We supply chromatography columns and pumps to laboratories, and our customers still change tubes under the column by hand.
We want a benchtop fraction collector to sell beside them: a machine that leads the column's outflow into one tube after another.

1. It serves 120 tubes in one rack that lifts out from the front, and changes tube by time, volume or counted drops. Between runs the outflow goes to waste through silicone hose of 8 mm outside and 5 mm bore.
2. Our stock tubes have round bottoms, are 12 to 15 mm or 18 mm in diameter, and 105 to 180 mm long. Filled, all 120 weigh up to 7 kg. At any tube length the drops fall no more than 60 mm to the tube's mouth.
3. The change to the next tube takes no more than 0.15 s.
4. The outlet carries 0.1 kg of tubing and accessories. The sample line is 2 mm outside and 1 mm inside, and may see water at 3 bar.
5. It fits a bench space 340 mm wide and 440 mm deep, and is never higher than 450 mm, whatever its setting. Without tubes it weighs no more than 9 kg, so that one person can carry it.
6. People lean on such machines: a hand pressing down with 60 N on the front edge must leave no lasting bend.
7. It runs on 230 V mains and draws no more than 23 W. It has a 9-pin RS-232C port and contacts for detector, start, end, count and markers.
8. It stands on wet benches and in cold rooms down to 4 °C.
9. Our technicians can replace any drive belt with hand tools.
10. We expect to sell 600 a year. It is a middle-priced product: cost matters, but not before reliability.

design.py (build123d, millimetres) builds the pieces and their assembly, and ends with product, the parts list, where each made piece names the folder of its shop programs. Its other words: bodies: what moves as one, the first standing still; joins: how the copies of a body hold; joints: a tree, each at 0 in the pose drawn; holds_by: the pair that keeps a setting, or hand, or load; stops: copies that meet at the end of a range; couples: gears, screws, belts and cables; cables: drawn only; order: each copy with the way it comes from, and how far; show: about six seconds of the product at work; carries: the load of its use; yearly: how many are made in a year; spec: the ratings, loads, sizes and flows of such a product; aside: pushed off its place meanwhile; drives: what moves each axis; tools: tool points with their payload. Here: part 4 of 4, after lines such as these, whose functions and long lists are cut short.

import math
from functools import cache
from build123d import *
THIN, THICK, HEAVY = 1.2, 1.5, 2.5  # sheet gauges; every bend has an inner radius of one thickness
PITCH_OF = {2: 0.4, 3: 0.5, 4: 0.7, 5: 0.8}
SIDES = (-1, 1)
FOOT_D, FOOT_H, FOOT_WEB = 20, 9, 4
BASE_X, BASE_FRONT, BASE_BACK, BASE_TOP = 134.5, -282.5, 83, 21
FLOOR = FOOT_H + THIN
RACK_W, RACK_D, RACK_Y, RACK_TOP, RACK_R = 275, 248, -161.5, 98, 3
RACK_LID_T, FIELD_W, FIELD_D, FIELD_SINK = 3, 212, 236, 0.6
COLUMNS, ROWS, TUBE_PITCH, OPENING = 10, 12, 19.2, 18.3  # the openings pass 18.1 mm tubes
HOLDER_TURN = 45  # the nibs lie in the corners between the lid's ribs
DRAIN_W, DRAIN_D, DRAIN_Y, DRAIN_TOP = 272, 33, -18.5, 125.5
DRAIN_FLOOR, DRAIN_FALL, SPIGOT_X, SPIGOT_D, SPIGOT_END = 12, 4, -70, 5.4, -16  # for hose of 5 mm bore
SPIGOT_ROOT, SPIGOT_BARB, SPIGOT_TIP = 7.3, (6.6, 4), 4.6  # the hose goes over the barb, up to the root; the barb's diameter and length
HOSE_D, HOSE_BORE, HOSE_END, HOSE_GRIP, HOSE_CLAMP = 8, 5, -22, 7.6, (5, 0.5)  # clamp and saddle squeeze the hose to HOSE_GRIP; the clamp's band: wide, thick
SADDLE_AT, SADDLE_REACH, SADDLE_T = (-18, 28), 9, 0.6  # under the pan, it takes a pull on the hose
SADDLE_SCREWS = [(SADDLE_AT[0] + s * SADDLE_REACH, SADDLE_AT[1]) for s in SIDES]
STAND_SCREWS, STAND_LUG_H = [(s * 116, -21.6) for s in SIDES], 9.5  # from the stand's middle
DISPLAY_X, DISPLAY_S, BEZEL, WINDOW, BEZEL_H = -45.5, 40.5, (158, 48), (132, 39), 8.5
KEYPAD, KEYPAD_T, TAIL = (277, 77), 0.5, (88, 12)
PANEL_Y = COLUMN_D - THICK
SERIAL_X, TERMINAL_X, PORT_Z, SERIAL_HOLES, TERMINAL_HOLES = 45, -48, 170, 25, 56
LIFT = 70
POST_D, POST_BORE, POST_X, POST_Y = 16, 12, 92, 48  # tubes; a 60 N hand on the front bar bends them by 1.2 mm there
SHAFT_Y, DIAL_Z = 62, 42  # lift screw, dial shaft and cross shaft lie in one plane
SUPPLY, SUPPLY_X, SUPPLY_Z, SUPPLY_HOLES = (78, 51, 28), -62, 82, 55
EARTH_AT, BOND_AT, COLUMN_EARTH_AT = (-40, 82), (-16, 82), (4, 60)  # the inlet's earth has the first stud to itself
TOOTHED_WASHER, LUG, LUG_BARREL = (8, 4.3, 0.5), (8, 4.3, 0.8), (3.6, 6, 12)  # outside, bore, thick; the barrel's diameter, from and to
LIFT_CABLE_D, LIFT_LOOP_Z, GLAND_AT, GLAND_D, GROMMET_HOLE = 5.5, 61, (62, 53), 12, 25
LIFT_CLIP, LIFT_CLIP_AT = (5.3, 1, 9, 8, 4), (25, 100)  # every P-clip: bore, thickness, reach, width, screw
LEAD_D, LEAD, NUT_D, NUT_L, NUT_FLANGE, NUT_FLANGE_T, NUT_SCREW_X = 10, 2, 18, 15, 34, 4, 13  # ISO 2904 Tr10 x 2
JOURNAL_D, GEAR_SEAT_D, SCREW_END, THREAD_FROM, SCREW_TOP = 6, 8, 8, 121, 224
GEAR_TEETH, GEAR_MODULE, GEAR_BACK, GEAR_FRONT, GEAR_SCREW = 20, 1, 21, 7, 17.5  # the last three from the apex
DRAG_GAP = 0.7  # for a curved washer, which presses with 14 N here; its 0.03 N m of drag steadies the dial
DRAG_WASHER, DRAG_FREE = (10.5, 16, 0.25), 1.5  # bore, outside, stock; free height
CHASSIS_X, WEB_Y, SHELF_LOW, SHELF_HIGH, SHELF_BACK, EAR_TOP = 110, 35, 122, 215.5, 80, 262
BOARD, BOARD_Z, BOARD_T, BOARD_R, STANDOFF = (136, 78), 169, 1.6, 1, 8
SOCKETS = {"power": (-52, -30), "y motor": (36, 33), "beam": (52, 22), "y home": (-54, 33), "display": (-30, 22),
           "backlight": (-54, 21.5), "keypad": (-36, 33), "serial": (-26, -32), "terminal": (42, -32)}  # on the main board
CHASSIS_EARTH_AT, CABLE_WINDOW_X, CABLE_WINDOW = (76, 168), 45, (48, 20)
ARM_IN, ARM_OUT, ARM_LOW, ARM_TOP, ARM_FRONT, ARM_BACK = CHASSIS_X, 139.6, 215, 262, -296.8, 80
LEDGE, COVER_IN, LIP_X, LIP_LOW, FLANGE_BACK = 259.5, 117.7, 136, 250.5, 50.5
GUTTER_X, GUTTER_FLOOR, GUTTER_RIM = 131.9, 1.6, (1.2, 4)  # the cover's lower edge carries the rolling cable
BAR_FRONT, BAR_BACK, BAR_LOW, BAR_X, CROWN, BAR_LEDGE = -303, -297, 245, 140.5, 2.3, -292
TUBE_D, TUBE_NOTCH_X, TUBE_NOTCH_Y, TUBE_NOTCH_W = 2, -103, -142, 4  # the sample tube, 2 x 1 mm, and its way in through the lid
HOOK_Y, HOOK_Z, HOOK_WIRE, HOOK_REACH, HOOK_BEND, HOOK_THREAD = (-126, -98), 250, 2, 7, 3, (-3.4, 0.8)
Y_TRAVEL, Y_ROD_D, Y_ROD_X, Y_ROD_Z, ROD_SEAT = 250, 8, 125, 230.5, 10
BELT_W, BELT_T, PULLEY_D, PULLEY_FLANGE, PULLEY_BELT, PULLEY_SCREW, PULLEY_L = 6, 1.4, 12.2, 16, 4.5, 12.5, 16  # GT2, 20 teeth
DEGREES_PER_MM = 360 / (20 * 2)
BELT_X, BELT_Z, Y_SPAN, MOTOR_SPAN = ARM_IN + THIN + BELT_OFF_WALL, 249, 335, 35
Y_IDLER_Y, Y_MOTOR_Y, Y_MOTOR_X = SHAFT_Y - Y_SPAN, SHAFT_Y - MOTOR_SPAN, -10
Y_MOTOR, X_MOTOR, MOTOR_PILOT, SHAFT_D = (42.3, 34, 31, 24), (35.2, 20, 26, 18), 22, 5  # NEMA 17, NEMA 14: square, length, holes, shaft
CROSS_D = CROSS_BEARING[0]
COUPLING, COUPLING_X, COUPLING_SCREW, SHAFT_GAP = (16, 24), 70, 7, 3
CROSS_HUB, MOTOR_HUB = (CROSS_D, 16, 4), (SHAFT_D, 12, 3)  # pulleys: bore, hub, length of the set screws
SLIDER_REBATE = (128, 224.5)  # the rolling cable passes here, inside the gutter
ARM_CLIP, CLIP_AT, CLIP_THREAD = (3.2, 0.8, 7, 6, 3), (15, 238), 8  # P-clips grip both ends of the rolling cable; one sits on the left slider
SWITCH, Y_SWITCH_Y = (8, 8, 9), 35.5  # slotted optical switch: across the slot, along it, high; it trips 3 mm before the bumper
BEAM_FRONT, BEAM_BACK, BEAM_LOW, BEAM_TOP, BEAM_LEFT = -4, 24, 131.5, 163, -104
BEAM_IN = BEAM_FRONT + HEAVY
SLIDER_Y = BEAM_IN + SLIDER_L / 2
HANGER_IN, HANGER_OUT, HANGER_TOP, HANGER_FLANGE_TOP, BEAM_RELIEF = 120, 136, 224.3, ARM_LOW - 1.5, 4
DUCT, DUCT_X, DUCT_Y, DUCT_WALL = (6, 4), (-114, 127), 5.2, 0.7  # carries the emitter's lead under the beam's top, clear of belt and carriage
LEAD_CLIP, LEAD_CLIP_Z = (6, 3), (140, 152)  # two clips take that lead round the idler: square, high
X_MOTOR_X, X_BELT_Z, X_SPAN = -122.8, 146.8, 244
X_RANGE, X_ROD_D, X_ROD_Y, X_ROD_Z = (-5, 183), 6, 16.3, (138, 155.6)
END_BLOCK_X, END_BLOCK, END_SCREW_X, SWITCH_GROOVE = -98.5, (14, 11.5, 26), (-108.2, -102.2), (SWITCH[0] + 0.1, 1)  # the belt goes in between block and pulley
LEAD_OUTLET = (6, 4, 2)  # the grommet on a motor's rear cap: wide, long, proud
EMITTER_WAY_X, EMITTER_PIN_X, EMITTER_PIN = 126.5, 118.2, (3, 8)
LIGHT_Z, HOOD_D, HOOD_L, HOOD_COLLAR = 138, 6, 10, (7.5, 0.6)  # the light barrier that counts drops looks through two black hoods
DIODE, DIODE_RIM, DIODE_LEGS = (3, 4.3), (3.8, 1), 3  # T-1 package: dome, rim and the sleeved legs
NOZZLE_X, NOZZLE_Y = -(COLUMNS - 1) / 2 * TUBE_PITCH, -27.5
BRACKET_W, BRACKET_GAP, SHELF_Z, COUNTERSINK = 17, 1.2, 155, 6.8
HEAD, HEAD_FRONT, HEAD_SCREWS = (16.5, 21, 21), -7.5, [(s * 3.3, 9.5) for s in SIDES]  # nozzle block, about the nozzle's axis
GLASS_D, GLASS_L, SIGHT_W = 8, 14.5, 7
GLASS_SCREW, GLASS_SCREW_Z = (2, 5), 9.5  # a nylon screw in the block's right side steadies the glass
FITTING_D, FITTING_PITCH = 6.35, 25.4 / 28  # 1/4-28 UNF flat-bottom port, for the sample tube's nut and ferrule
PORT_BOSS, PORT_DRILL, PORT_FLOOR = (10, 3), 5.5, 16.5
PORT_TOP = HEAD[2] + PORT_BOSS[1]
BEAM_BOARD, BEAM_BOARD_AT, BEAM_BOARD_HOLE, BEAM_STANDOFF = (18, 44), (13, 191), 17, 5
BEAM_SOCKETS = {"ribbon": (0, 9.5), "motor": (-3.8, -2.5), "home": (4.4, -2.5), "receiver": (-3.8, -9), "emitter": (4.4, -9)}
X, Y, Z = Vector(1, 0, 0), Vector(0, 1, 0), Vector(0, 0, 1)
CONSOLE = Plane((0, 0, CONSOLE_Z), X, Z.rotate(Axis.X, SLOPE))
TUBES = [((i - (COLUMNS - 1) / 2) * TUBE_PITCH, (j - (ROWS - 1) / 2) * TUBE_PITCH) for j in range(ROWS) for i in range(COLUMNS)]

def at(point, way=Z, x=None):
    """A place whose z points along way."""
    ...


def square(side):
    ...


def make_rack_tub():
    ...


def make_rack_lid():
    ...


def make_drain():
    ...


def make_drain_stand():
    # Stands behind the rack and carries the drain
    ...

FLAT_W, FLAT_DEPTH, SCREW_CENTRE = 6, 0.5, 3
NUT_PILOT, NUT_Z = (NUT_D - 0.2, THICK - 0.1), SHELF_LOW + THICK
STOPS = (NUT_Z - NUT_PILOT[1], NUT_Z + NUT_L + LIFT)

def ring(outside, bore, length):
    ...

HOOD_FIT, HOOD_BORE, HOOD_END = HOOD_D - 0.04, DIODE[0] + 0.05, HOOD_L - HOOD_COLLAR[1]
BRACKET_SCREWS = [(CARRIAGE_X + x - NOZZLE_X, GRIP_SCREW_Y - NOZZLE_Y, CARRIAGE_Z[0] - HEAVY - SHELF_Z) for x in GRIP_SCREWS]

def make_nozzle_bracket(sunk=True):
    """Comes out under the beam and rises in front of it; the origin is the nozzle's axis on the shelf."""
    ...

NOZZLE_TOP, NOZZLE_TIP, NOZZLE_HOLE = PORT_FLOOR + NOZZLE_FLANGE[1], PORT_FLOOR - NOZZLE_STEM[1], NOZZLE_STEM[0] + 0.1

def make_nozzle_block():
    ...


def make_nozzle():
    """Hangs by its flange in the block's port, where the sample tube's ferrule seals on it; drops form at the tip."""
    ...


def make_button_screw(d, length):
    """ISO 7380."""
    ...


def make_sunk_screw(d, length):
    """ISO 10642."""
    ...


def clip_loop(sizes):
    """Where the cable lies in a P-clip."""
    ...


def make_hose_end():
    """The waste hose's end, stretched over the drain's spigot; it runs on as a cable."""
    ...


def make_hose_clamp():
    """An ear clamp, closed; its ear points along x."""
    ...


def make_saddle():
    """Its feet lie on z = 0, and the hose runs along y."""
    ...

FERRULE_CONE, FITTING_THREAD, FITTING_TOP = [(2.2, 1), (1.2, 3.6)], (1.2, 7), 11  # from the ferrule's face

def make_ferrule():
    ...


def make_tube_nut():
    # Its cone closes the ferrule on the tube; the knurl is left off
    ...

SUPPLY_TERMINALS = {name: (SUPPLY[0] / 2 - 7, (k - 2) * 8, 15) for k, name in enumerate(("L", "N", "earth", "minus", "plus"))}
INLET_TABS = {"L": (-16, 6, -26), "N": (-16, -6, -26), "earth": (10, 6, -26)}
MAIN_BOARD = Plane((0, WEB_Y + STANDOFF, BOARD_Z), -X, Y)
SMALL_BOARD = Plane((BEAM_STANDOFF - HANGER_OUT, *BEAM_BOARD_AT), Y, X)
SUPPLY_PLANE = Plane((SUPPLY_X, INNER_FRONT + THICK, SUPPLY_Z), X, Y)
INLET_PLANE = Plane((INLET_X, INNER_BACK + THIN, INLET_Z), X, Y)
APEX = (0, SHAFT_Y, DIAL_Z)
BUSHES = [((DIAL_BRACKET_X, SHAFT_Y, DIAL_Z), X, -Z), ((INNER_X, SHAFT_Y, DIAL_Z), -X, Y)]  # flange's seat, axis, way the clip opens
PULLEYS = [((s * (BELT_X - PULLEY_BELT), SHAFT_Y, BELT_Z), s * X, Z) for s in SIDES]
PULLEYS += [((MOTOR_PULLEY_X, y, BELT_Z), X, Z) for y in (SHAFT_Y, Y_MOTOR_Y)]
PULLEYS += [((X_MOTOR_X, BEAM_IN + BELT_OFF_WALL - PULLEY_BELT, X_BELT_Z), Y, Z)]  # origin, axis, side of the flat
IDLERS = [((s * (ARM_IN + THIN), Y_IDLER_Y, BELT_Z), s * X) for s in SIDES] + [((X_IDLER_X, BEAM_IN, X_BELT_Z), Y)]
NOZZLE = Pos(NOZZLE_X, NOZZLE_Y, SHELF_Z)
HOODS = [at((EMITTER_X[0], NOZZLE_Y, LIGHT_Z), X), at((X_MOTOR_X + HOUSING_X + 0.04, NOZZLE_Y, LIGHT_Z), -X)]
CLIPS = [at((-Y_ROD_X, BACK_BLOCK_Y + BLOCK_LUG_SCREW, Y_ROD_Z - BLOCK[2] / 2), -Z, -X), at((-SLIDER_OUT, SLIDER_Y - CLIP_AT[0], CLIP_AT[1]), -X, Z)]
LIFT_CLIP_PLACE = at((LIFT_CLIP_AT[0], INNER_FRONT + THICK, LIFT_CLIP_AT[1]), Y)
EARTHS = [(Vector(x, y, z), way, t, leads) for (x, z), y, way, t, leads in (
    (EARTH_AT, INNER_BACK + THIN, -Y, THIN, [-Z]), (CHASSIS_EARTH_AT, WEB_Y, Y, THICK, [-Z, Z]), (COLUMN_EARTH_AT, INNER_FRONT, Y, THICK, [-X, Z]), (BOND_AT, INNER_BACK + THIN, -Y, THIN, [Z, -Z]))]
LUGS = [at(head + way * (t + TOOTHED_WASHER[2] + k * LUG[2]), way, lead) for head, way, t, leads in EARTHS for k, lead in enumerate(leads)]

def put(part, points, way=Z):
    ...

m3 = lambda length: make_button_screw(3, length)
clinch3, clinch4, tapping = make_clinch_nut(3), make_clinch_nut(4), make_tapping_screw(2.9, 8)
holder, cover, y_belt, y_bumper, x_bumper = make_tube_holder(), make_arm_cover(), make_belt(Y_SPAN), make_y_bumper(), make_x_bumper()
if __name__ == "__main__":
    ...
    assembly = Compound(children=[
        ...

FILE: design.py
        NOZZLE * make_nozzle_bracket(),  # Nozzle bracket-1
        *[NOZZLE * at(point, -Z) * make_sunk_screw(3, 20) for point in BRACKET_SCREWS],  # Carriage screw
        NOZZLE * make_nozzle_block(),  # Nozzle block-1
        NOZZLE * ring(GLASS_D, GLASS_D - 1.6, GLASS_L),  # Drop glass-1
        NOZZLE * at((GLASS_D / 2 + GLASS_SCREW[1], 0, GLASS_SCREW_Z), X) * make_button_screw(*GLASS_SCREW),  # Glass screw-1
        *[NOZZLE * at((x, y, -HEAVY), -Z) * m3(10) for x, y in HEAD_SCREWS],  # Nozzle block screw
        NOZZLE * Pos(0, 0, PORT_FLOOR) * make_nozzle(),  # Nozzle-1
        NOZZLE * Pos(0, 0, NOZZLE_TOP) * make_ferrule(),  # Ferrule-1
        NOZZLE * Pos(0, 0, NOZZLE_TOP) * make_tube_nut(),  # Tube nut-1
        Pos(0, DRAIN_Y, FLOOR) * make_drain_stand(),  # Drain stand-1
        *put(tapping, [(x, DRAIN_Y + y, FOOT_H) for x, y in STAND_SCREWS], -Z),  # Stand screw
        Pos(0, DRAIN_Y, RACK_TOP) * make_drain(),  # Drain-1
        Pos(SPIGOT_X, DRAIN_Y, RACK_TOP) * make_hose_end(),  # Drain hose-1
        Pos(SPIGOT_X, DRAIN_Y, RACK_TOP + SPIGOT_END + SPIGOT_BARB[1] + 1) * make_hose_clamp(),  # Hose clamp-1
        at((*SADDLE_AT, FOOT_H), -Z) * make_saddle(),  # Hose saddle-1
        *put(clinch3, [(x, y, FLOOR) for x, y in SADDLE_SCREWS]),  # Saddle nut
        *put(m3(5), [(x, y, FOOT_H - SADDLE_T) for x, y in SADDLE_SCREWS], -Z),  # Saddle screw
        Pos(0, RACK_Y, FLOOR) * make_rack_tub(),  # Rack tub-1
        Pos(0, RACK_Y, RACK_TOP - RACK_LID_T) * make_rack_lid(),  # Rack lid-1
        *[Pos(x, RACK_Y + y, RACK_TOP - FIELD_SINK) * Rot(0, 0, HOLDER_TURN) * holder for x, y in TUBES],  # Tube holder
    ])


# ---------------------------------------------------------------- the product
IVORY, PALE = "#dfe0cf plastic", "#d6d8d2 plastic"
ABS, PP, POM = "ABS V0", "PP", "acetal (POM)"
STAINLESS, BAR, GALVANISED, ALUMINIUM = "stainless steel 304", "stainless steel 303", "galvanised steel DX51D", "aluminium 6061-T6"
MADE = {
    "Base pan": (STAINLESS, "stainless steel"), "Base trim": (ABS, IVORY), "Inner column": ("steel DC01", "black paint"), "Inlet panel": ("steel DC01", "black paint"),
    "Sill": (ALUMINIUM, "aluminium"), "Rack locator": (POM, "white plastic"), "Post plug": (BAR, "stainless steel"), "Post bush": ("phosphor bronze", "bronze"),
    "Post": (STAINLESS, "stainless steel"), "Lift screw": (BAR, "stainless steel"), "Bearing cap": (ALUMINIUM, "aluminium"), "Dial bracket": (GALVANISED, "zinc steel"),
    "Dial shaft": (BAR, "stainless steel"), "Dial": (ABS, IVORY), "Bush": ("phosphor bronze", "bronze"), "Lift nut": ("phosphor bronze", "bronze"),
    "Chassis": (GALVANISED, "zinc steel"), "Main board": ("FR4", "green"), "Left arm": (STAINLESS, "stainless steel"), "Right arm": (STAINLESS, "stainless steel"),
    "Rod block": (ALUMINIUM, "aluminium"), "Y rod": (BAR, "stainless steel"), "Y bumper": ("rubber NBR", "black rubber"), "Cross shaft": (BAR, "stainless steel"),
    "Stub shaft": (BAR, "stainless steel"), "Motor bracket": (GALVANISED, "zinc steel"), "Idler sleeve": (BAR, "stainless steel"), "Tube hook": (STAINLESS, "stainless steel"),
    "Shell": (ABS, IVORY), "Arm cover": (ABS, IVORY), "Front bar": (ABS, IVORY), "Lid": ("PVC", "#b9b4ae clear"), "Console": (ABS, IVORY),
    "Rear panel": ("aluminium 5052-H32", "#dfe0cf paint"), "Slider": (POM, "white plastic"), "Belt clamp": (GALVANISED, "zinc steel"),
    "Beam": ("aluminium 5052-H32", "#dfe0cf paint"), "Motor housing": (ABS, IVORY), "Emitter block": (ABS, IVORY), "Sensor hood": ("ABS", "black plastic"), "End block": (ALUMINIUM, "aluminium"),
    "X rod": (BAR, "stainless steel"), "X bumper": ("rubber NBR", "black rubber"), "Beam board": ("FR4", "green"), "Carriage": (POM, "white plastic"),
    "Belt grip": (POM, "white plastic"), "Nozzle bracket": (STAINLESS, "#d6d8d2 paint"), "Nozzle block": (PP, PALE), "Nozzle": ("PTFE", "white plastic"),
    "Drain stand": (PP, PALE), "Drain": (PP, PALE), "Rack tub": (PP, PALE), "Rack lid": (PP, PALE), "Tube holder": (PP, "#e4e7e6 plastic"),
    "Lower collar": (BAR, "stainless steel"), "Upper collar": (BAR, "stainless steel"), "Gusset": (ALUMINIUM, "aluminium"),
    "Arm tie": ("aluminium 5052-H32", "aluminium"), "Board cover": ("aluminium 5052-H32", "#dfe0cf paint"),
}
# Set screws, and screws into metal in the drives and on the beam, are fitted with thread-locking compound.
STANDARD = {
    "ISO7380 M3x4": ["Y switch screw"],
    "ISO7380 M3x5": ["Inlet panel screw", "Dial bracket screw", "Motor bracket screw", "Rear panel screw", "Beam board screw", "Board cover screw", "Saddle screw"],
    "ISO7380 M3x6": ["Supply screw", "Corner screw", "Lift nut screw", "Board screw", "Y motor screw", "Port screw", "X motor screw", "X rod screw"],
    "ISO7380 M3x8": ["Cap screw", "Belt clamp screw", "End block screw", "Housing screw", "Clip screw"],
    "ISO7380 M3x10": ["Front bar screw", "Hanger screw", "Gusset screw", "Nozzle block screw"], "ISO7380 M3x16": ["X switch screw"], "ISO7380 M3x20": ["Y idler screw"], "ISO7380 M3x25": ["X idler screw"],
    "ISO7380 M3x30": ["Slider screw"], "ISO7380 M4x6": ["Arm screw", "Tie screw"], "ISO7380 M4x8": ["Sill screw"], "ISO7380 M4x10": ["Locator screw", "Front block screw"], "ISO7380 M4x12": ["Rear foot screw", "Rear block screw"],
    "ISO7380 M4x16": ["Column screw"], "ISO7380 M5x10": ["Post screw"], "ISO10642 M3x20": ["Carriage screw"],
    "ISO4026 M3x3": ["Motor pulley set screw"], "ISO4026 M3x4": ["Pulley set screw", "Coupling set screw"], "ISO4026 M3x14": ["Upper collar screw"],
    "ISO4026 M3x16": ["Dial cross screw", "Lower collar screw"], "ISO4026 M4x4": ["Gear set screw"],
    "TAPPING 2.9x8": ["Shell screw", "Display screw", "Stand screw"], "TAPPING 2.9x9.5": ["Console screw"], "TAPPING 3.9x13": ["Front foot screw"],
    "CLINCH M3": ["Inlet panel nut", "Dial bracket nut", "Motor bracket nut", "Rear panel nut", "Housing nut", "Corner nut", "Board cover nut", "Saddle nut"],
    "CLINCH M4": ["Column nut", "Arm nut", "Tie nut"],  # those in the pan and the arms are of the hardened kind for stainless sheet
    "STANDOFF M3x8": ["Board standoff"], "STANDOFF M3x5": ["Beam board standoff"], "STUD M4x10": ["Earth stud", "Lift cable stud"], "ISO10511 M4": ["Earth nut", "Lift cable nut"], "ISO10511 M3": ["Y idler nut"], "ISO4032 M2": ["Hook nut"],
    "DIN6799 5": ["Lift screw clip"], "DIN6799 6": ["Cross shaft clip"], "DIN6799 8": ["Dial shaft clip"], "DIN6799 12": ["Bush clip"],
    "ISO7089 M3": ["Idler washer"], "BEARING 626": ["Thrust bearing outer", "Thrust bearing inner"],
}


def thread(d, start, end, pitch=None, male=False):
    return {"male": male, "d": d, "pitch": pitch or PITCH_OF[d], "from": list(start), "to": list(end)}


def unit(name, material, finish, grams, threads=()):
    return {"bought": name, "material": material, "finish": finish, "grams": grams, **({"threads": list(threads)} if threads else {})}


def stepper(axis, name, sizes, grams, rotor_grams):
    screws = [thread(3, (x, y, 0), (x, y, -5.5)) for x, y in square(sizes[2])]
    return {f"{axis} motor": unit(name, "steel", "blackened steel", grams, screws), f"{axis} rotor": unit(name, "steel", "steel", rotor_grams)}


def belt(span, grams):
    return unit(f"toothed belt GT2 6 mm, closed, {2 * span + 40} long", "rubber CR", "black rubber", grams)


def toothed(sizes, grams):
    bore, hub, _ = sizes
    screws = [thread(3, w * (bore / 2 - FLAT_DEPTH) + Z * PULLEY_SCREW, w * hub / 2 + Z * PULLEY_SCREW) for w in (X, Y)]
    return unit(f"timing pulley GT2, 20 teeth, bore {bore}", ALUMINIUM, "aluminium", grams, screws)


def port(name, apart, finish, grams):
    return unit(name, "PBT-GF30 V0", finish, grams, [thread(3, (s * apart / 2, 0, 0), (s * apart / 2, 0, -4)) for s in SIDES])


LCD, FLANGED = "graphic LCD module 240 x 64, backlit, 5 V 0.6 W", "flanged stainless ball bearing SF688-2Z 8 x 16 x 5"
IDLER = "toothed idler pulley GT2, 20 teeth, on two ball bearings, bore 5"
UNITS = {
    **stepper("Y", "stepper motor NEMA 17, 1.8 deg, 1 A, 0.26 N m", Y_MOTOR, 212, 8),
    **stepper("X", "stepper motor NEMA 14, 1.8 deg, 0.5 A, 0.05 N m", X_MOTOR, 85, 5),
    "Pulley": toothed(CROSS_HUB, 5), "Motor pulley": toothed(MOTOR_HUB, 5),
    "Idler": unit(IDLER, ALUMINIUM, "aluminium", 3), "Idler hub": unit(IDLER, "steel", "steel", 1),
    "Coupling": unit("rigid shaft coupling 16 x 24, bore 8", ALUMINIUM, "aluminium", 9,
                     [thread(3, w * (CROSS_D / 2 - FLAT_DEPTH) + Z * s * COUPLING_SCREW, w * COUPLING[0] / 2 + Z * s * COUPLING_SCREW) for s in SIDES for w in (X, Y)]),
    "Y belt": belt(Y_SPAN, 6), "X belt": belt(X_SPAN, 5), "Motor belt": belt(MOTOR_SPAN, 1),
    "Mitre gear": unit("mitre gear module 1, 20 teeth, bore 8", "steel C45", "blackened steel", 18, [thread(4, (3.4, 0, GEAR_SCREW), (8, 0, GEAR_SCREW))]),
    "Cross bearing outer": unit(FLANGED, "stainless steel 420", "steel", 3), "Cross bearing inner": unit(FLANGED, "stainless steel 420", "steel", 1),
    "Foot": unit("screw-on rubber foot 20 x 9 with steel washer", "rubber NBR", "black rubber", 3),
    "Grommet": unit("cable grommet for a 25 mm hole", "rubber EPDM", "black rubber", 1),
    "Cable gland": unit("cable gland M12 x 1.5, strain relief for 3 to 6.5 mm cable", "PA6", "grey plastic", 3.5, [thread(GLAND_D, (0, 0, 0), (0, 0, -8), 1.5, True)]),
    "Gland nut": unit("lock nut M12 x 1.5 for cable glands", "brass C360", "nickel", 2, [thread(GLAND_D, (0, 0, 0), (0, 0, 3), 1.5)]),
    "Lift cable clip": unit("nylon P-clip for 5.5 mm cable, M4", "PA6", "white plastic", 0.5),
    "Lead duct": unit(f"self-adhesive slit wire duct 6 x 4, cut to {DUCT_X[1] - DUCT_X[0]}", "PVC", "white plastic", 3.8),
    "Lead clip": unit("self-adhesive wire clip 6 x 6 for a 1 mm lead", "PA6", "white plastic", 0.07),
    "Drain hose": unit("silicone hose 8 x 5", "silicone", "white rubber", 0.8),  # its end on the spigot
    "Hose clamp": unit("one-ear hose clamp 7.0 to 8.7, band 5 x 0.5", STAINLESS, "steel", 0.7),
    "Hose saddle": unit("saddle clip for 8 mm hose, two holes M3", STAINLESS, "steel", 1.3),
    "Glass screw": unit("nylon screw M2 x 5", "PA6", "white plastic", 0.03, [thread(GLASS_SCREW[0], (0, 0, 0), (0, 0, -GLASS_SCREW[1]), male=True)]),
    "Lead bush": unit("nylon spacer 7 x 4.5 x 2.5", "PA6", "white plastic", 0.06), "Cable clip": unit("nylon P-clip for 3.2 mm cable, M3", "PA6", "white plastic", 0.2),
    "Drag washer": unit(f"curved spring washer 10.5 x 16 x 0.25, free height {DRAG_FREE}, 14 N at {DRAG_GAP}", "stainless spring steel 301", "steel", 0.2) | {"flexible": True},
    "Post bush ring": unit("circlip DIN 471 19 x 1.2", "spring steel", "blackened steel", 1.3) | {"flexible": True},
    "Arm pin": unit("self-clinching pilot pin 5 x 8", STAINLESS, "steel", 1.3),
    "Tube nut": unit("short flangeless nut 1/4-28 UNF for 2 mm tube", POM, "white plastic", 0.4, [thread(FITTING_D, *[(0, 0, z) for z in FITTING_THREAD], FITTING_PITCH, True)]),
    "Ferrule": unit("flangeless ferrule for 2 mm tube, 1/4-28 flat bottom", "PTFE", "white plastic", 0.05),
    "Emitter pin": unit("grooved pin ISO 8740 3 x 8", STAINLESS, "steel", 0.45), "Flag pin": unit("half-grooved pin ISO 8745 2 x 20", STAINLESS, "steel", 0.5),
    "Earth lug": unit("crimp ring terminal M4", "copper", "tin", 0.7), "Earth washer": unit("serrated lock washer DIN 6798 A 4.3", "spring steel", "zinc steel", 0.13),
    "Power supply": unit("enclosed switching power supply 100-240 V to 24 V 25 W", "aluminium", "aluminium", 200, [thread(3, (s * SUPPLY_HOLES / 2, 0, 0), (s * SUPPLY_HOLES / 2, 0, 5.5)) for s in SIDES]),
    "Mains inlet": unit("IEC C14 inlet with fuse T1A and rocker switch, 250 V, snap-in", "PA6 V0", "black plastic", 28),
    "Display": unit(LCD, "steel", "#55574c paint", 110), "Display glass": unit(LCD, "glass", "#4f8a1e plastic", 45),
    "Keypad": unit("membrane keypad, 9 keys, self-adhesive, flat tail with a crimped 6-pole 2.54 mm socket", "PET", "#dcdfc6 plastic", 10),
    "Dial label": unit("self-adhesive polyester label 60 x 20, printed: Park the beam before lowering the head", "PET", "#f2c500 plastic", 0.3),
    "Home switch": unit("slotted optical switch 5 V, 3 mm gap, with lead", "PC", "black plastic", 2, [thread(3, (0, 0, 0), (0, 0, 3.6))]),
    "Drop emitter": unit("infrared emitter 3 mm, 850 nm, 200 mW/sr at 100 mA, with lead", "PC", "clear", 0.12),
    "Drop receiver": unit("PIN photodiode 3 mm with daylight filter, 5 V, with screened lead", "PC", "black plastic", 0.12),
    "Drop glass": unit("glass tube 8 x 0.8", "glass", "#c9b27a clear", 0.6),
    "Serial port": port("D-sub 9 panel plug, RS-232C, with lead", SERIAL_HOLES, "steel", 10),
    "Signal terminal": port("panel terminal socket, 12 poles, 3.81 pitch, with lead", TERMINAL_HOLES, "green plastic", 12),
}
PIECES = {name: {"folder": name.lower().replace(" ", "_"), "material": material, "finish": finish} for name, (material, finish) in MADE.items()}
PIECES |= {name: {"bought": size} for size, names in STANDARD.items() for name in names} | UNITS
for name, planned in {
    "Lift screw": thread(LEAD_D, (0, 0, THREAD_FROM), (0, 0, STOPS[1]), LEAD, True), "Lift nut": thread(LEAD_D, (0, 0, -NUT_PILOT[1]), (0, 0, NUT_L), LEAD),
    "Nozzle block": thread(FITTING_D, (0, 0, NOZZLE_TOP), (0, 0, PORT_TOP), FITTING_PITCH),
    "Tube hook": thread(HOOK_WIRE, *[(x, 0, 0) for x in HOOK_THREAD], male=True),
}.items():
    PIECES[name]["threads"] = [planned]
PIECES["Left arm"]["threads"] = [thread(HOOK_WIRE, (-ARM_IN, y, HOOK_Z), (-ARM_IN - THIN, y, HOOK_Z)) for y in HOOK_Y]


def c(name, first=1, last=None):
    """The copies of a piece, from first to last."""
    return [f"{name}-{k}" for k in range(first, (last or first) + 1)]


def every(**counts):
    return [copy for name, count in counts.items() for copy in c(name.replace("_", " "), 1, count)]


def pulley_set(k):
    """The pulley at the k-th place, and its two set screws."""
    name, k = ("Pulley", k) if k <= 3 else ("Motor pulley", k - 3)
    return c(name, k) + c(f"{name} set screw", 2 * k - 1, 2 * k)


def joined(copies, host, how="press"):
    return [[copy, host, how] for copy in copies]


def step(copies, way, travel=30):
    return {"put": [copies] if isinstance(copies, str) else copies, "from": list(way), "travel": travel}


def led(copies, *moves):
    return {"put": [copies] if isinstance(copies, str) else copies, "path": [list(move) for move in moves]}


def mirrored(name, way, travel=30, count=1, first=1):
    """The left copies, then the right ones; way is that of the right side."""
    return [step(c(name, first + k * count, first + k * count + count - 1), s * way, travel) for k, s in enumerate(SIDES)]


def group(name, first, *steps):
    return {"group": name, "steps": [{"put": [first] if isinstance(first, str) else first}, *steps]}


def idler_set(k, way):
    return group(f"idler {k}", f"Idler sleeve-{k}", step([f"Idler-{k}", f"Idler hub-{k}"], way, 14))


def locked(k):
    _, axis, flat = PULLEYS[k - 1]
    return [step(screw, way, 6) for screw, way in zip(pulley_set(k)[1:], (flat, axis.cross(flat)))]


def lugs_of(k):
    """The lugs on the k-th earth stud."""
    first = sum(len(leads) for *_, leads in EARTHS[:k - 1])
    return c("Earth lug", first + 1, first + len(EARTHS[k - 1][3]))


def earthed(k):
    """Toothed washer, lugs and nut go on the k-th earth stud."""
    return [step(copy, EARTHS[k - 1][1], 12) for copy in (f"Earth washer-{k}", *lugs_of(k), f"Earth nut-{k}")]


def laid_on(name):
    return {"put": [name], "in_place": "wound"}


def slide(name, on, moves, point, axis, limits):
    return {"name": name, "type": "slide", "on": on, "moves": moves, "at": list(point), "axis": list(axis), "range": list(limits)}


def hinge(name, on, point, axis):
    return {"name": name, "type": "hinge", "on": on, "moves": name, "at": list(point), "axis": list(axis)}


def belted(follows, drive, copies, by, **more):
    return {"follows": follows, "drive": drive, "between": copies, "belt": by, **more}


def cable(d, finish, *runs):
    """Straight runs through corners that are rounded to three diameters; each run is (body, corner, corner, ...)."""
    corners = [(body, Vector(point)) for body, *points in runs for point in points]
    through = [(*corners[0], corners[1][1] - corners[0][1])]
    for (_, before), (body, corner), (_, after) in zip(corners, corners[1:], corners[2:]):
        come, go = (corner - before).normalized(), (after - corner).normalized()
        back = min(3.2 * d * math.tan(math.radians(come.get_angle(go)) / 2), (corner - before).length - 0.2, (after - corner).length - 0.2)
        through += [(body, corner - come * back, come), (body, corner + go * back, go)] if back > 0.2 else [(body, corner, go)]
    through.append((*corners[-1], corners[-1][1] - corners[-2][1]))
    return {"d": d, "finish": finish, "through": [[body, [round(v, 2) for v in point], [round(v, 3) for v in way.normalized()]] for body, point, way in through]}


def plug(board, place, rise, aside=0):
    """The last two corners of a lead: over its socket, and on it."""
    return [board.from_local_coords((place[0] + aside, place[1], BOARD_T + h)) for h in (rise, 0)]


def main_plug(name, y, aside=0):
    return plug(MAIN_BOARD, SOCKETS[name], y - WEB_Y - STANDOFF - BOARD_T, aside)


def from_below(name, y, z, aside=0):
    """A lead that comes up out of the motor housing to the beam board."""
    over, on = plug(SMALL_BOARD, BEAM_SOCKETS[name], 5.5, aside)
    return [(over.X, y, z), (over.X, y, 169), (over.X, over.Y, over.Z - 6), over, on]


def arm_loop(k, start, end):
    """Layer k of the cable that rolls in the left arm: from the chassis through a clip, along the gutter, round a bend and back to the clip on the slider."""
    e, x, y = 0.9 * k, Vector(start[-1]).X, BEAM_BOARD_AT[0] + 0.9 * k
    fixed, moving = ((place * Pos(clip_loop(ARM_CLIP))).position for place in CLIPS)
    low, high = ARM_LOW + GUTTER_FLOOR + 1.5 + e, moving.Z - e
    bend = [(LOOP_X, LOOP_Y - r * math.cos(a), (low + high) / 2 + r * math.sin(a))
            for r in [(high - low) / 2 / math.cos(math.pi / 8)] for a in (n * math.pi / 8 for n in (-3, -1, 1, 3))]
    return (("head", *start, (x, RISER_Y + e, OVER_EARS), (LOOP_X, LOOP_RISER + e, OVER_EARS), (LOOP_X + 1.5, LOOP_RISER + e, fixed.Z + e),
             fixed + Y * 5 + Z * e, fixed - Y * 5 + Z * e, (LOOP_X, 25, low), *bend),
            ("beam", moving - Y * 8 - Z * e, (moving.X, y + 2, high), (moving.X, y, SLIDER_REBATE[1] + 2), (RIBBON_X, y, SLIDER_REBATE[1] - 4), (RIBBON_X, y, 215), (-123, y, 213.8), *end))


def from_lug(k, straight):
    """The first two corners of the lead that is crimped in the k-th lug."""
    d, _, end = LUG_BARREL
    return [(LUGS[k - 1] * Pos(end + length, 0, d / 2 + 0.1)).position for length in (-1, straight)]


def lift_loop():
    """From the clip down, round a half circle and up to the gland; as the head rises by 70, the bow rises by 35."""
    fixed, moving = (Vector(end.X, end.Y, LIFT_LOOP_Z) for end in SHEATH_ENDS)
    middle, out = (fixed + moving) / 2, (moving - fixed) / 2
    bow = [middle + (out * math.sin(a) - Z * out.length * math.cos(a)) / math.cos(math.pi / 8) for a in (n * math.pi / 8 for n in (-3, -1, 1, 3))]
    return ("base", SHEATH_ENDS[0], *bow), ("head", (*GLAND_AT, SHELF_LOW - 24), SHEATH_ENDS[1])


TAB = {name: INLET_PLANE.from_local_coords(point) for name, point in INLET_TABS.items()}

TERMINAL = {name: SUPPLY_PLANE.from_local_coords(point) for name, point in SUPPLY_TERMINALS.items()}
SHEATH_ENDS = [(LIFT_CLIP_PLACE * Pos(clip_loop(LIFT_CLIP))).position + Z * 6, Vector(*GLAND_AT, SHELF_LOW + 11)]
CORES = {"earth": Vector(0, -1.2, 0), "minus": Vector(-1.1, 0.7, 0), "plus": Vector(1.1, 0.7, 0)}  # in the sheath
OVER_CLIP, LEAD_Z = SHEATH_ENDS[0].Z + 7, BEAM_TOP - HEAVY - DUCT[1] / 2
LEAD_X, HOSE_Z = HANGER_OUT - HEAVY - LEAD_CLIP[1] / 2, FOOT_H - HOSE_GRIP / 2
RIBBON_X, OVER_EARS, RISER_Y = -(SLIDER_REBATE[0] + 1.6), EAR_TOP + 6, SHAFT_Y + 7
LOOP_X, LOOP_Y, LOOP_RISER = -135.3, -131, 75
DIODE_TAILS = [(place * Pos(0, 0, HOOD_END + DIODE_RIM[1] + DIODE_LEGS)).position for place in HOODS]
Y_OUTLET, X_OUTLET = (Y_MOTOR_X - Y_MOTOR[1] + 3, Y_MOTOR_Y + Y_MOTOR[0] / 2 + LEAD_OUTLET[2], BELT_Z), (X_MOTOR_X, BEAM_FRONT - X_MOTOR[1] + 5, X_BELT_Z + X_MOTOR[0] / 2 + 1.2)
IN_HOOKS, NOZZLE_MOUTH = (HOOK_REACH / 2 - ARM_IN, HOOK_Z + HOOK_WIRE / 2 + TUBE_D / 2 + 0.3), SHELF_Z + NOZZLE_TOP + FITTING_TOP
CORNER, WALL_RUN, ROUND_HANGER = X_MOTOR[0] / 2 - 0.9, BEAM_IN + 0.9, 2 * HEAVY - HANGER_OUT - 1.5
TURNS = LIFT / LEAD

product = {
    "name": "Benchtop X-Y fraction collector",
    "yearly": 600,
    "pieces": PIECES,
    "bodies": {
        "base": ["Base pan-1"],
        "dial": every(Dial=1, Dial_cross_screw=1, Dial_shaft=1, Drag_washer=1, Dial_shaft_clip=1) + ["Mitre gear-2", "Gear set screw-2"],
        "lift screw": every(Lift_screw=1, Lift_screw_clip=1, Lower_collar=1, Upper_collar=1, Lower_collar_screw=1, Upper_collar_screw=1, Thrust_bearing_inner=1, Mitre_gear=1, Gear_set_screw=1),
        "head": every(Chassis=1, Post_bush=4, Post_bush_ring=4, Arm_pin=4, Corner_nut=2, Corner_screw=2, Cable_gland=1, Gland_nut=1, Lift_nut=1, Lift_nut_screw=2, Board_standoff=4, Main_board=1, Board_screw=4, Left_arm=1, Right_arm=1, Arm_nut=2, Arm_screw=2, Rod_block=4,
                      Rear_block_screw=4, Front_block_screw=4, Y_rod=2, Y_bumper=4, Cross_bearing_outer=2, Motor_bracket=1, Motor_bracket_nut=2, Motor_bracket_screw=2,
                      Y_motor=1, Y_motor_screw=4, Motor_belt=1, Y_belt=2, Idler_sleeve=2, Idler_hub=2, Idler_washer=2, Y_idler_screw=2, Y_idler_nut=2, Home_switch=1, Y_switch_screw=1,
                      Tube_hook=2, Hook_nut=2, Shell=1, Shell_screw=4, Dial_label=1, Arm_cover=2, Front_bar=1, Front_bar_screw=2, Lid=1, Console=1, Keypad=1, Display=1, Display_glass=1, Display_screw=4,
                      Rear_panel=1, Rear_panel_nut=4, Rear_panel_screw=4, Console_screw=3, Serial_port=1, Signal_terminal=1, Port_screw=4, Cable_clip=1, Clip_screw=1,
                      Arm_tie=1, Tie_nut=4, Tie_screw=4) + ["Earth stud-2", "Earth washer-2", *lugs_of(2), "Earth nut-2"],
        "cross shaft": every(Cross_shaft=1, Stub_shaft=1, Coupling=1, Coupling_set_screw=4, Cross_shaft_clip=2, Cross_bearing_inner=2) + pulley_set(1) + pulley_set(2) + pulley_set(3),
        "y rotor": ["Y rotor-1", *pulley_set(4)],
        "left idler": ["Idler-1"],
        "right idler": ["Idler-2"],
        "beam": every(Beam=1, Slider=2, Belt_clamp=2, Belt_clamp_screw=4, Hanger_screw=4, X_motor=1, X_motor_screw=4, X_belt=1, X_idler_screw=1, Motor_housing=1, Housing_nut=1,
                      Housing_screw=1, Emitter_block=1, Lead_bush=1, Emitter_pin=1, Sensor_hood=2, Drop_emitter=1, Drop_receiver=1, End_block=1, X_switch_screw=1, End_block_screw=1, X_rod=2,
                      X_rod_screw=2, X_bumper=2, Beam_board_standoff=2, Beam_board=1, Beam_board_screw=2, Board_cover=1, Board_cover_nut=2, Board_cover_screw=2,
                      Gusset=2, Slider_screw=2, Gusset_screw=4, Lead_duct=1, Lead_clip=2) + ["Idler sleeve-3", "Idler hub-3", "Idler washer-3", "Home switch-2", "Cable clip-2", "Clip screw-2"],
        "x rotor": ["X rotor-1", *pulley_set(5)],
        "x idler": ["Idler-3"],
        "carriage": every(Carriage=1, Belt_grip=1, Flag_pin=1, Nozzle_bracket=1, Carriage_screw=2, Nozzle_block=1, Drop_glass=1, Glass_screw=1, Nozzle_block_screw=2, Nozzle=1, Ferrule=1, Tube_nut=1),
    },
    "joins": [
        *joined(every(Column_nut=6, Inlet_panel_nut=4) + ["Bush-2", "Grommet-1", "Earth stud-3", "Lift cable stud-1"], "Inner column-1"),
        *joined(every(Saddle_nut=2), "Base pan-1"), *joined(c("Tie nut", 1, 2), "Left arm-1"), *joined(c("Tie nut", 3, 4), "Right arm-1"),
        *joined(every(Dial_bracket_nut=2, Bush=1), "Dial bracket-1"),
        *joined(every(Corner_nut=2, Board_standoff=4, Arm_nut=2, Motor_bracket_nut=2, Rear_panel_nut=4, Cross_bearing_outer=2, Post_bush=4, Arm_pin=4) + ["Earth stud-2"], "Chassis-1"),
        ["Post plug-1", "Post-1", "press"], ["Post plug-2", "Post-2", "press"],
        *joined(every(Housing_nut=1, Beam_board_standoff=2, Board_cover_nut=2), "Beam-1"), *joined(every(Lead_duct=1, Lead_clip=2), "Beam-1", "glue"),
        ["Cross bearing inner-1", "Cross shaft-1", "press"], ["Cross bearing inner-2", "Stub shaft-1", "press"],
        *joined(c("Y bumper", 1) + c("Y bumper", 3), "Y rod-1"), *joined(c("Y bumper", 2) + c("Y bumper", 4), "Y rod-2"), *joined(every(X_bumper=2), "X rod-1"),
        *joined(["Earth stud-1", "Earth stud-4"], "Inlet panel-1"), ["Mains inlet-1", "Inlet panel-1", "snap"],
        ["Thrust bearing outer-1", "Bearing cap-1", "press"], ["Thrust bearing inner-1", "Lift screw-1", "press"],
        ["Keypad-1", "Console-1", "glue"], ["Dial label-1", "Shell-1", "glue"], ["Sensor hood-1", "Emitter block-1", "glue"], ["Sensor hood-2", "Motor housing-1", "glue"],
        ["Drop emitter-1", "Sensor hood-1", "glue"], ["Drop receiver-1", "Sensor hood-2", "glue"],
        ["Lead bush-1", "Beam-1", "glue"], ["Emitter pin-1", "Emitter block-1", "press"], ["Flag pin-1", "Carriage-1", "press"],
        *[["Lid-1", under, "rests"] for under in ("Left arm-1", "Right arm-1")],
        ["Rack tub-1", "Base pan-1", "rests"], ["Rack lid-1", "Rack tub-1", "snap"], ["Drain-1", "Drain stand-1", "snap"],
        ["Drain hose-1", "Drain-1", "press"], ["Hose clamp-1", "Drain hose-1", "clamp"],
        *joined(every(Tube_holder=len(TUBES)), "Rack lid-1", "snap"),
    ],
    "joints": [
        {**hinge("dial", "base", APEX, X), "range": [-360 * TURNS, 0]},
        hinge("lift screw", "base", APEX, Z),
        {**slide("lift", "base", "head", (0, POST_Y, SHELF_LOW), Z, (0, LIFT)), "holds_by": ["Lift nut-1", "Lift screw-1"]},
        slide("y", "head", "beam", (0, SLIDER_Y, Y_ROD_Z), -Y, (0, Y_TRAVEL)),
        slide("x", "beam", "carriage", (NOZZLE_X, X_ROD_Y, X_ROD_Z[0]), X, X_RANGE),
        hinge("cross shaft", "head", (0, SHAFT_Y, BELT_Z), X), hinge("y rotor", "head", PULLEYS[3][0], X),
        hinge("left idler", "head", IDLERS[0][0], X), hinge("right idler", "head", IDLERS[1][0], X),
        hinge("x rotor", "beam", PULLEYS[4][0], Y), hinge("x idler", "beam", IDLERS[2][0], Y),
    ],
    "stops": [
        {"joint": "lift", "at": 0, "between": ["Lift nut-1", "Lower collar-1"]}, {"joint": "lift", "at": LIFT, "between": ["Lift nut-1", "Upper collar-1"]},
        {"joint": "y", "at": 0, "between": ["Slider-1", "Y bumper-1"]}, {"joint": "y", "at": Y_TRAVEL, "between": ["Slider-1", "Y bumper-3"]},
        {"joint": "x", "at": X_RANGE[0], "between": ["Carriage-1", "X bumper-1"]}, {"joint": "x", "at": X_RANGE[1], "between": ["Carriage-1", "X bumper-2"]},
    ],
    "couples": [
        {"follows": "lift screw", "drive": "dial", "ratio": 1, "between": ["Mitre gear-1", "Mitre gear-2"]},
        {"follows": "lift", "drive": "lift screw", "ratio": -LEAD / 360, "between": ["Lift nut-1", "Lift screw-1"]},
        belted("cross shaft", "y", ["Pulley-1", "Belt clamp-1"], "Y belt-1", ratio=-DEGREES_PER_MM),
        belted("y rotor", "cross shaft", ["Motor pulley-1", "Pulley-3"], "Motor belt-1"),
        belted("left idler", "cross shaft", ["Idler-1", "Pulley-1"], "Y belt-1"),
        belted("right idler", "cross shaft", ["Idler-2", "Pulley-2"], "Y belt-2"),
        belted("x rotor", "x", ["Motor pulley-2", "Belt grip-1"], "X belt-1", ratio=-DEGREES_PER_MM),
        belted("x idler", "x rotor", ["Idler-3", "Motor pulley-2"], "X belt-1"),
    ],
    # At the 6.37 mm pitch radius: 0.15 N m running and 0.26 holding on the beam, 0.035 and 0.05 on the carriage.
    "drives": [
        {"joint": "y", "by": ["Y motor-1", "Y rotor-1"], "rated": 23, "peak": 40, "speed": 400},
        {"joint": "x", "by": ["X motor-1", "X rotor-1"], "rated": 5.5, "peak": 7.8, "speed": 400},
    ],
    "tools": [{"on": "Nozzle-1", "at": [NOZZLE_X, NOZZLE_Y, SHELF_Z + NOZZLE_TIP], "payload_kg": 0.1}],
    # Mains, 100 to 240 V, 0.23 A: inlet with fuse and switch, L and N to the supply; its earth alone on the panel's first stud.
    # Bonding: from the panel's second stud to the supply and the inner column; from there by the lift's cable to the chassis, and on to the beam.
    # 24 V, 1 A: supply, by the lift's cable (3 x 0.75 mm2, sheathed, fine-stranded, clamped at both ends), to the main board's fuse, both stepper drivers and the converter.
    # 5 V, 0.5 A: the converter on the main board; feeds processor, clock, display, relays and sensors.
    # Y motor, 1 A a phase: driver U3, its own lead. X motor, 0.5 A a phase: driver U4, ribbon in the left arm, beam board, its own lead.
    # Y home switch: its own lead. X home switch: beam board and the second ribbon, which is apart from the motor's.
    # Drop emitter: 50 mA, flashed at 2 kHz by the processor. Drop receiver: amplifier on the beam board; the processor takes lit less dark. Both by the second ribbon.
    # Display: ribbon, and a lead for its backlight, 0.1 A. Keypad: flat tail on a 2.54 mm header; on pause and end the processor switches both drivers off by their enable line. No brake, encoder or fan.
    # Detector, start, end, count, markers and valve: signal terminal. RS-232C: serial port.
    "cables": [
        *[cable(2, colour, ("base", TAB[core], (TAB[core].X, y, TAB[core].Z), (TAB[core].X, y, TERMINAL[core].Z), (TERMINAL[core].X, y, TERMINAL[core].Z), TERMINAL[core]))
          for core, colour, y in (("L", "brown plastic", 41), ("N", "blue plastic", 46))],
        cable(2, "green plastic", ("base", *from_lug(1, 9), (TAB["earth"].X, 45, 61), TAB["earth"] - Y * 9, TAB["earth"])),
        cable(2, "green plastic", ("base", *from_lug(6, 8), (TERMINAL["earth"].X, 58, 102), (TERMINAL["earth"].X, 58, TERMINAL["earth"].Z), TERMINAL["earth"])),
        cable(2, "green plastic", ("base", *from_lug(7, 10), *from_lug(4, 8)[::-1])),
        cable(LIFT_CABLE_D, "grey rubber", *lift_loop()),
        cable(1.8, "green plastic", ("base", *from_lug(5, OVER_CLIP - COLUMN_EARTH_AT[1] - LUG_BARREL[2]), SHEATH_ENDS[0] + CORES["earth"] + Z * 7, SHEATH_ENDS[0] + CORES["earth"])),
        cable(1.8, "green plastic", ("head", *from_lug(2, 13), (CHASSIS_EARTH_AT[0], GLAND_AT[1], 143), SHEATH_ENDS[1] + CORES["earth"] + Z * 10, SHEATH_ENDS[1] + CORES["earth"])),
        *[one for core, colour, s in (("minus", "black plastic", -1), ("plus", "red plastic", 1)) for one in (
            cable(1.8, colour, ("base", TERMINAL[core], TERMINAL[core] + Y * 10, (17 + 2 * s, 32.5, TERMINAL[core].Z), (17 + 2 * s, 32.5, OVER_CLIP),
                                SHEATH_ENDS[0] + CORES[core] + Z * 7, SHEATH_ENDS[0] + CORES[core])),
            cable(1.8, colour, ("head", SHEATH_ENDS[1] + CORES[core], SHEATH_ENDS[1] + CORES[core] + Z * 20, (52 + 2 * s, 66, 153), *main_plug("power", 66, -s * 2))))],
        cable(2.4, "black plastic", ("head", Y_OUTLET, (Y_OUTLET[0], 55, BELT_Z - 3), (Y_OUTLET[0], 57, 232), *main_plug("y motor", 58))),
        cable(1.2, "grey plastic", ("head", (133.5, Y_SWITCH_Y + SWITCH[1] / 2, 256), (133.5, RISER_Y, 256), (133.5, RISER_Y, OVER_EARS), (-SOCKETS["y home"][0], RISER_Y, OVER_EARS), *main_plug("y home", RISER_Y))),
        cable(1, "grey plastic", ("head", *[CONSOLE.from_local_coords((DISPLAY_X + 72, DISPLAY_S, -n)) for n in (16.6, 40)], (-SOCKETS["display"][0], RISER_Y, 258), *main_plug("display", RISER_Y))),
        cable(1.2, "red plastic", ("head", *[CONSOLE.from_local_coords((DISPLAY_X + 82, DISPLAY_S, -n)) for n in (KEYPAD_T + BEZEL_H + BOARD_T, 34)],
                                   (48, 55, 262), (48, 55, 200), *main_plug("backlight", 55))),
        cable(0.5, "clear", ("head", *[CONSOLE.from_local_coords((*TAIL, -n)) for n in (KEYPAD_T, 14)], (56, 47, 270), (-SOCKETS["keypad"][0], 55, 240), *main_plug("keypad", 55))),
        cable(1, "grey plastic", ("head", (SERIAL_X - 4, PANEL_Y - 11, PORT_Z), (SERIAL_X - 4, 67, PORT_Z), (-SOCKETS["serial"][0], 67, PORT_Z), *main_plug("serial", 56))),
        cable(1, "grey plastic", ("head", (TERMINAL_X, PANEL_Y - 11, PORT_Z), (TERMINAL_X, 60, PORT_Z), *main_plug("terminal", 60))),
        *[cable(0.7, "grey plastic", *arm_loop(k, main_plug("beam", RISER_Y + k * 0.9, k * 2)[::-1], plug(SMALL_BOARD, BEAM_SOCKETS["ribbon"], 6, k * 2))) for k in (0, 1)],  # five cores each
        cable(1, "green plastic", *arm_loop(-1, [*from_lug(3, 14), (CHASSIS_EARTH_AT[0], RISER_Y + 6, 200), (-SOCKETS["beam"][0] + 10, RISER_Y + 6, 200), (-SOCKETS["beam"][0] + 4, RISER_Y - 0.9, 206)],
                                            [SMALL_BOARD.from_local_coords((-0.9, BEAM_BOARD_HOLE + 2, BOARD_T + 1))])),
        *[cable(1, colour, ("beam", Vector(X_OUTLET) + X * (s * 0.6 - 1.5), (ROUND_HANGER + s * 0.55, -9, X_OUTLET[2] + 0.2), (ROUND_HANGER + s * 0.55, 1, X_OUTLET[2] + 0.2),
                            *from_below("motor", 6 - s * 0.6, X_OUTLET[2], s)))
          for colour, s in (("red plastic", -1), ("black plastic", 1))],
        cable(1, "grey plastic", ("beam", (END_SCREW_X[0] + SWITCH[1] / 2, 9.2, 149.8), (-100.5, 9.2, 149.8), (-100.5, 9.2, 157.5), *from_below("home", 9.2, 157.5))),
        cable(1, "grey plastic", ("beam", DIODE_TAILS[1], DIODE_TAILS[1] - X * 4, (-118, -31, X_BELT_Z - CORNER), (X_MOTOR_X + CORNER, -31, X_BELT_Z - CORNER),
                                  (X_MOTOR_X + CORNER, 21, X_BELT_Z - CORNER), *from_below("receiver", 21, X_BELT_Z - CORNER))),
        cable(1, "grey plastic", ("beam", DIODE_TAILS[0], (EMITTER_WAY_X + 1.2, NOZZLE_Y + 5, LIGHT_Z), (EMITTER_WAY_X + 0.6, WALL_RUN, LIGHT_Z - 1), (EMITTER_WAY_X + 2, 2, LIGHT_Z - 4.5),
                                  (LEAD_X, DUCT_Y, LIGHT_Z - 4.5), (LEAD_X, DUCT_Y, LEAD_Z), (DUCT_X[0] - 1, DUCT_Y, LEAD_Z), *from_below("emitter", 3, LEAD_Z))),
        # The PTFE sample tube comes in over the left arm, lies in both hooks, and stands in a bow that reaches the farthest tube
        cable(TUBE_D, "clear", ("head", (-ARM_OUT, TUBE_NOTCH_Y, ARM_TOP + 1.2), (-120, TUBE_NOTCH_Y, ARM_TOP + 1.2), (IN_HOOKS[0], TUBE_NOTCH_Y, ARM_TOP + 6), (IN_HOOKS[0], TUBE_NOTCH_Y + 1, IN_HOOKS[1]),
                                (IN_HOOKS[0], HOOK_Y[1] + 10, IN_HOOKS[1]), (-85, -70, 250), (-20, -75, 246), (10, -55, 243), (-10, -25, 240)),
              ("carriage", (NOZZLE_X + 25, NOZZLE_Y, 236), (NOZZLE_X, NOZZLE_Y, 218), (NOZZLE_X, NOZZLE_Y, NOZZLE_MOUTH))),
        # The drain hose, 8 x 5 mm, is clamped behind the spigot's barb and held under the pan by the saddle
        cable(HOSE_D, "white rubber", ("base", (SPIGOT_X, DRAIN_Y, RACK_TOP + HOSE_END), (SPIGOT_X, DRAIN_Y, 4.2), (SADDLE_AT[0], DRAIN_Y, 4.6), (SADDLE_AT[0], SADDLE_AT[1] + 8, HOSE_Z),
                                       (SADDLE_AT[0] - 9, BASE_BACK + 10, 4.2))),
    ],
    "order": [
        {"put": ["Base pan-1"]}, step(every(Saddle_nut=2), Z, 5),
        *[led(f"Sill-{k}", Z * 1, -s * X * 8, Z * 20) for k, s in zip((1, 2), SIDES)], step(every(Sill_screw=6), -Z),
        step("Base trim-1", Z), step(every(Foot=4), -Z), step(every(Front_foot_screw=2, Rear_foot_screw=2), -Z), step(every(Rack_locator=2), Z), step(every(Locator_screw=2), -Z),
        group("lift screw", "Lift screw-1", step("Lower collar-1", -Z, 120), step("Lower collar screw-1", Y, 20), step("Mitre gear-1", -Z), step("Gear set screw-1", Y, 6), step("Bearing cap-1", -Z, 14),
              step(["Thrust bearing outer-1", "Thrust bearing inner-1"], -Z, 12), step("Lift screw clip-1", -X, 12)),
        step("@lift screw", Z), step(every(Cap_screw=2), -Z),
        group("dial bracket", "Dial bracket-1", step(every(Dial_bracket_nut=2), Z, 5), step("Bush-1", -X, 14), step("Bush clip-1", -BUSHES[0][2], 20)),
        step("@dial bracket", Z, 60), step(every(Dial_bracket_screw=2), -Z),
        group("inner column", "Inner column-1", *[led(c("Column nut", k, k + 2), Z * 5, -s * X * 30, -Z * 30) for k, s in zip((1, 4), SIDES)],
              *[led(c("Inlet panel nut", k, k + 1), -Y * 5, -s * X * 25, Y * 30) for k, s in zip((1, 3), SIDES)],
              step("Bush-2", X, 14), led("Bush clip-2", -BUSHES[1][2] * 22), step("Grommet-1", Z, 6),
              step(["Earth stud-3", "Lift cable stud-1"], -Y, 12), *earthed(3), step("Lift cable clip-1", Y, 12), step("Lift cable nut-1", Y, 12), step("Power supply-1", Y, 80), step(every(Supply_screw=2), -Y)),
        step("@inner column", Z, 220), step(every(Column_screw=6), -Z),
        led("Mitre gear-2", Z * 20, Y * 40), step("Dial shaft-1", X, 130), step("Drag washer-1", X), step("Dial shaft clip-1", Z, 20), step("Gear set screw-2", Y, 6),
        *[one for k in (1, 2) for one in (group(f"post {k}", f"Post-{k}", step(f"Post plug-{k}", -Z, 14)), step(f"@post {k}", Z, 115))], step(every(Post_screw=2), -Z),
        group("inlet panel", "Inlet panel-1", step(["Earth stud-1", "Earth stud-4"], Y, 12), step("Mains inlet-1", Y), *earthed(1), *earthed(4)),
        led("@inlet panel", Z * 9, Y * 40), step(every(Inlet_panel_screw=4), Y),
        group("carriage", "Carriage-1", step("Flag pin-1", -X, 8)),
        group("beam", "Beam-1", step(every(Housing_nut=1, Board_cover_nut=2), X, 4), step("Lead bush-1", -Y, 4), step(every(Beam_board_standoff=2), -X, 8),
              step("Beam board-1", X, 10), step(every(Beam_board_screw=2), X, 8), step(every(Lead_clip=2), -X, 6),
              group("x motor", ["X motor-1", "X rotor-1"], step("Motor pulley-2", Y, 20), *locked(5)), step("@x motor", -Y), step(every(X_motor_screw=4), Y), step("Lead duct-1", -Z, 35),
              group("emitter", "Emitter block-1", step("Emitter pin-1", Y, 8), group("hood 1", "Sensor hood-1", step("Drop emitter-1", X, 6)), step("@hood 1", -X, 16)), step("@emitter", -Y, 10),
              idler_set(3, Y), led("@idler 3", Y * 2, -Z * 30), led("Idler washer-3", Y * 1, -Z * 30), step("X idler screw-1", Y),
              group("x guide", "X rod-1", step("X bumper-2", X, 8), step("@carriage", -X, 65), step("X bumper-1", -X, 20), step("End block-1", -X, 20), step("X rod-2", X, 250), step("Home switch-2", -X, 16)),
              step("@x guide", -Z, 40), step(every(X_rod_screw=2), X), step(["X switch screw-1", "End block screw-1"], Y), laid_on("X belt-1"),
              group("nozzle", "Nozzle block-1", step("Drop glass-1", -Z, 20), step("Nozzle bracket-1", -Z, 10), step(every(Nozzle_block_screw=2), -Z), step("Nozzle-1", Z, 18),
                    step("Ferrule-1", Z, 8), step("Tube nut-1", Z, 8), step("Glass screw-1", X, 8)),
              step("Belt grip-1", -Z, 15), step("@nozzle", -Z, 60), step(every(Carriage_screw=2), -Z),
              group("housing", "Motor housing-1", group("hood 2", "Sensor hood-2", step("Drop receiver-1", -X, 6)), step("@hood 2", X, 16)), step("@housing", -Y, 65), step("Housing screw-1", -X),
              step("Board cover-1", Y), step(every(Board_cover_screw=2), -X)),
        group("head", "Chassis-1", step(every(Board_standoff=4) + ["Earth stud-2"], -Y, 12), step(every(Motor_bracket_nut=2), -Z, 5), step(every(Rear_panel_nut=4), -Y, 5), *mirrored("Arm nut", -X, 5),
              *mirrored("Corner nut", -X, 5), *mirrored("Corner screw", X),
              *mirrored("Arm pin", -X, 10, 2), *[one for k, way in ((1, Z), (3, -Z)) for one in (step(c("Post bush", k, k + 1), way, 6), step(c("Post bush ring", k, k + 1), -way, 6))],
              step("Cable gland-1", -Z, 12), step("Gland nut-1", Z, 10), *earthed(2),
              step("Main board-1", Y, 50), step(every(Board_screw=4), Y), led("Lift nut-1", Z * 3, Y * 40), step(every(Lift_nut_screw=2), -Z),
              group("y motor", ["Y motor-1", "Y rotor-1"], step("Motor bracket-1", X), step(every(Y_motor_screw=4), X), step("Motor pulley-1", X), *locked(4)),
              step("@y motor", Z), step(every(Motor_bracket_screw=2), Z),
              *[one for arm, k, s in (("Left arm", 1, -1), ("Right arm", 3, 1)) for one in (group(arm.lower(), f"{arm}-1", step(c("Tie nut", k, k + 1), -Z, 5)), step(f"@{arm.lower()}", s * X))],
              *mirrored("Arm screw", X),
              step("Pulley-3", Z), laid_on("Motor belt-1"), step("Cross shaft-1", -X, 210), *locked(3), step("Coupling-1", X, 13), step("Stub shaft-1", X, 70),
              *[step([f"Coupling set screw-{k}", f"Coupling set screw-{k + 2}"], way, 6) for k, way in ((1, Z), (2, -Y))],
              *[step([f"Cross bearing outer-{k}", f"Cross bearing inner-{k}"], s * X) for k, s in zip((1, 2), SIDES)], step(every(Cross_shaft_clip=2), Z, 15),
              step("Pulley-1", -X, 20), *locked(1), step("Pulley-2", X, 20), *locked(2),
              *[one for k, s in zip((1, 2), SIDES) for one in (
                  group(f"guide {k}", f"Y rod-{k}", step(f"Slider-{k}", Y, 60), step(f"Y bumper-{k}", Y, 20), step(f"Y bumper-{k + 2}", -Y, 20), step(f"Rod block-{k}", Y, 14), step(f"Rod block-{k + 2}", -Y, 14)),
                  step(f"@guide {k}", s * X, 40), step(c("Rear block screw", 2 * k - 1, 2 * k) + c("Front block screw", 2 * k - 1, 2 * k), -s * X),
                  idler_set(k, s * X), step(f"@idler {k}", -Y, 40), step(f"Y idler screw-{k}", -s * X), step(f"Idler washer-{k}", s * X, 10), step(f"Y idler nut-{k}", s * X, 9),
                  laid_on(f"Y belt-{k}"), led(f"Belt clamp-{k}", Y * 4, s * X * 30), step(c("Belt clamp screw", 2 * k - 1, 2 * k), Z))],
              {**led("Home switch-1", -Z * 10, X * 20), "aside": {name: list(-Y * 10) for name in ["Slider-2", "Belt clamp-2", *c("Belt clamp screw", 3, 4)]}},
              step("Y switch screw-1", Z), *[step(f"{name}-{k}", way, 12) for k, way in ((1, -Z), (2, -X)) for name in ("Cable clip", "Clip screw")],
              step("Shell-1", -Y, 390), step(every(Shell_screw=4), Y), step("Dial label-1", X, 5), step(every(Tube_hook=2), X, 6), step(every(Hook_nut=2), -X, 4),
              step("Arm tie-1", Z, 70), step(every(Tie_screw=4), Z), step(every(Gusset=2), -Z, 25), step(every(Slider_screw=2), -Z, 32),
              led("@beam", -Y * 45, -Z * 30), step(every(Hanger_screw=4, Gusset_screw=4), -Y, 14),
              step(every(Arm_cover=2), -Y, 305), step("Front bar-1", -Y, 35), step(every(Front_bar_screw=2), -Z)),
        step("Drain stand-1", Z, 120), step(every(Stand_screw=2), -Z),
        group("drain", "Drain-1", group("hose", "Drain hose-1", step("Hose clamp-1", Z, 12)), step("@hose", -Z, 18)), step("@drain", Z, 40),
        step("Hose saddle-1", -Z), step(every(Saddle_screw=2), -Z),
        step("@head", Z, 270), led("Upper collar-1", Z * 16, Y * 30), step("Upper collar screw-1", Y), step("Dial-1", X, 15), step("Dial cross screw-1", Y, 32),
        group("console", "Console-1", step(["Display-1", "Display glass-1"], -CONSOLE.z_dir, 40), step(every(Display_screw=4), -CONSOLE.z_dir), step("Keypad-1", CONSOLE.z_dir, 5)),
        step("@console", Z, 60),
        group("rear panel", "Rear panel-1", step(["Serial port-1", "Signal terminal-1"], -Y, 10), step(every(Port_screw=4), Y)),
        step("@rear panel", Y), step(every(Rear_panel_screw=4, Console_screw=3), Y),
        group("rack", "Rack tub-1", step("Rack lid-1", Z, 20), step(every(Tube_holder=len(TUBES)), Z)),
        led("@rack", Z * 16, -Y * 260), step("Lid-1", Z),
    ],
    "show": [
        {"move": {"dial": -360 * TURNS / 2}, "seconds": 0.9},
        {"move": {"y": NOZZLE_Y - RACK_Y - TUBES[-1][1]}, "seconds": 0.4},
        *[{"move": {"x": k * TUBE_PITCH}, "seconds": 0.15} for k in range(1, COLUMNS)],
        {"move": {"y": NOZZLE_Y - RACK_Y - TUBES[-1][1] + TUBE_PITCH}, "seconds": 0.15},
        {"move": {"x": 0}, "seconds": 0.7},
        {"move": {"y": NOZZLE_Y - RACK_Y - TUBES[0][1], "x": (COLUMNS - 1) * TUBE_PITCH}, "seconds": 0.8},
        {"move": {"y": 0, "x": 0}, "seconds": 1},
        {"move": {"dial": 0}, "seconds": 0.9},
    ],
    "carries": [{"on": ["Rack tub-1"], "newtons": 70}],
    "spec": {
        "size": [None, 387, 335], "grams": 7000, "volts": 230, "watts": 23,  # the dial stands out of the 286 mm width
        "work": [{"drive": "dial", "by": "hand", "out": "lift", "travel": LIFT, "newtons": 50},
                 {"drive": "y", "by": "motor", "out": "y", "travel": 212, "newtons": 15, "rated": 23},
                 {"drive": "x", "by": "motor", "out": "x", "travel": 173, "newtons": 4, "rated": 5.5}],
        "flows": [{"of": "water", "bar": 3, "in": [NOZZLE_X, NOZZLE_Y, SHELF_Z + NOZZLE_TOP + 2], "out": [NOZZLE_X, NOZZLE_Y, SHELF_Z + NOZZLE_TIP + 1], "bore": 0.8}],
        "loads": [{"on": "Front bar-1", "newtons": 60, "way": [0, 0, -1], "at": [0, BAR_BACK, LEDGE]}],  # a hand that leans on it
    },
}
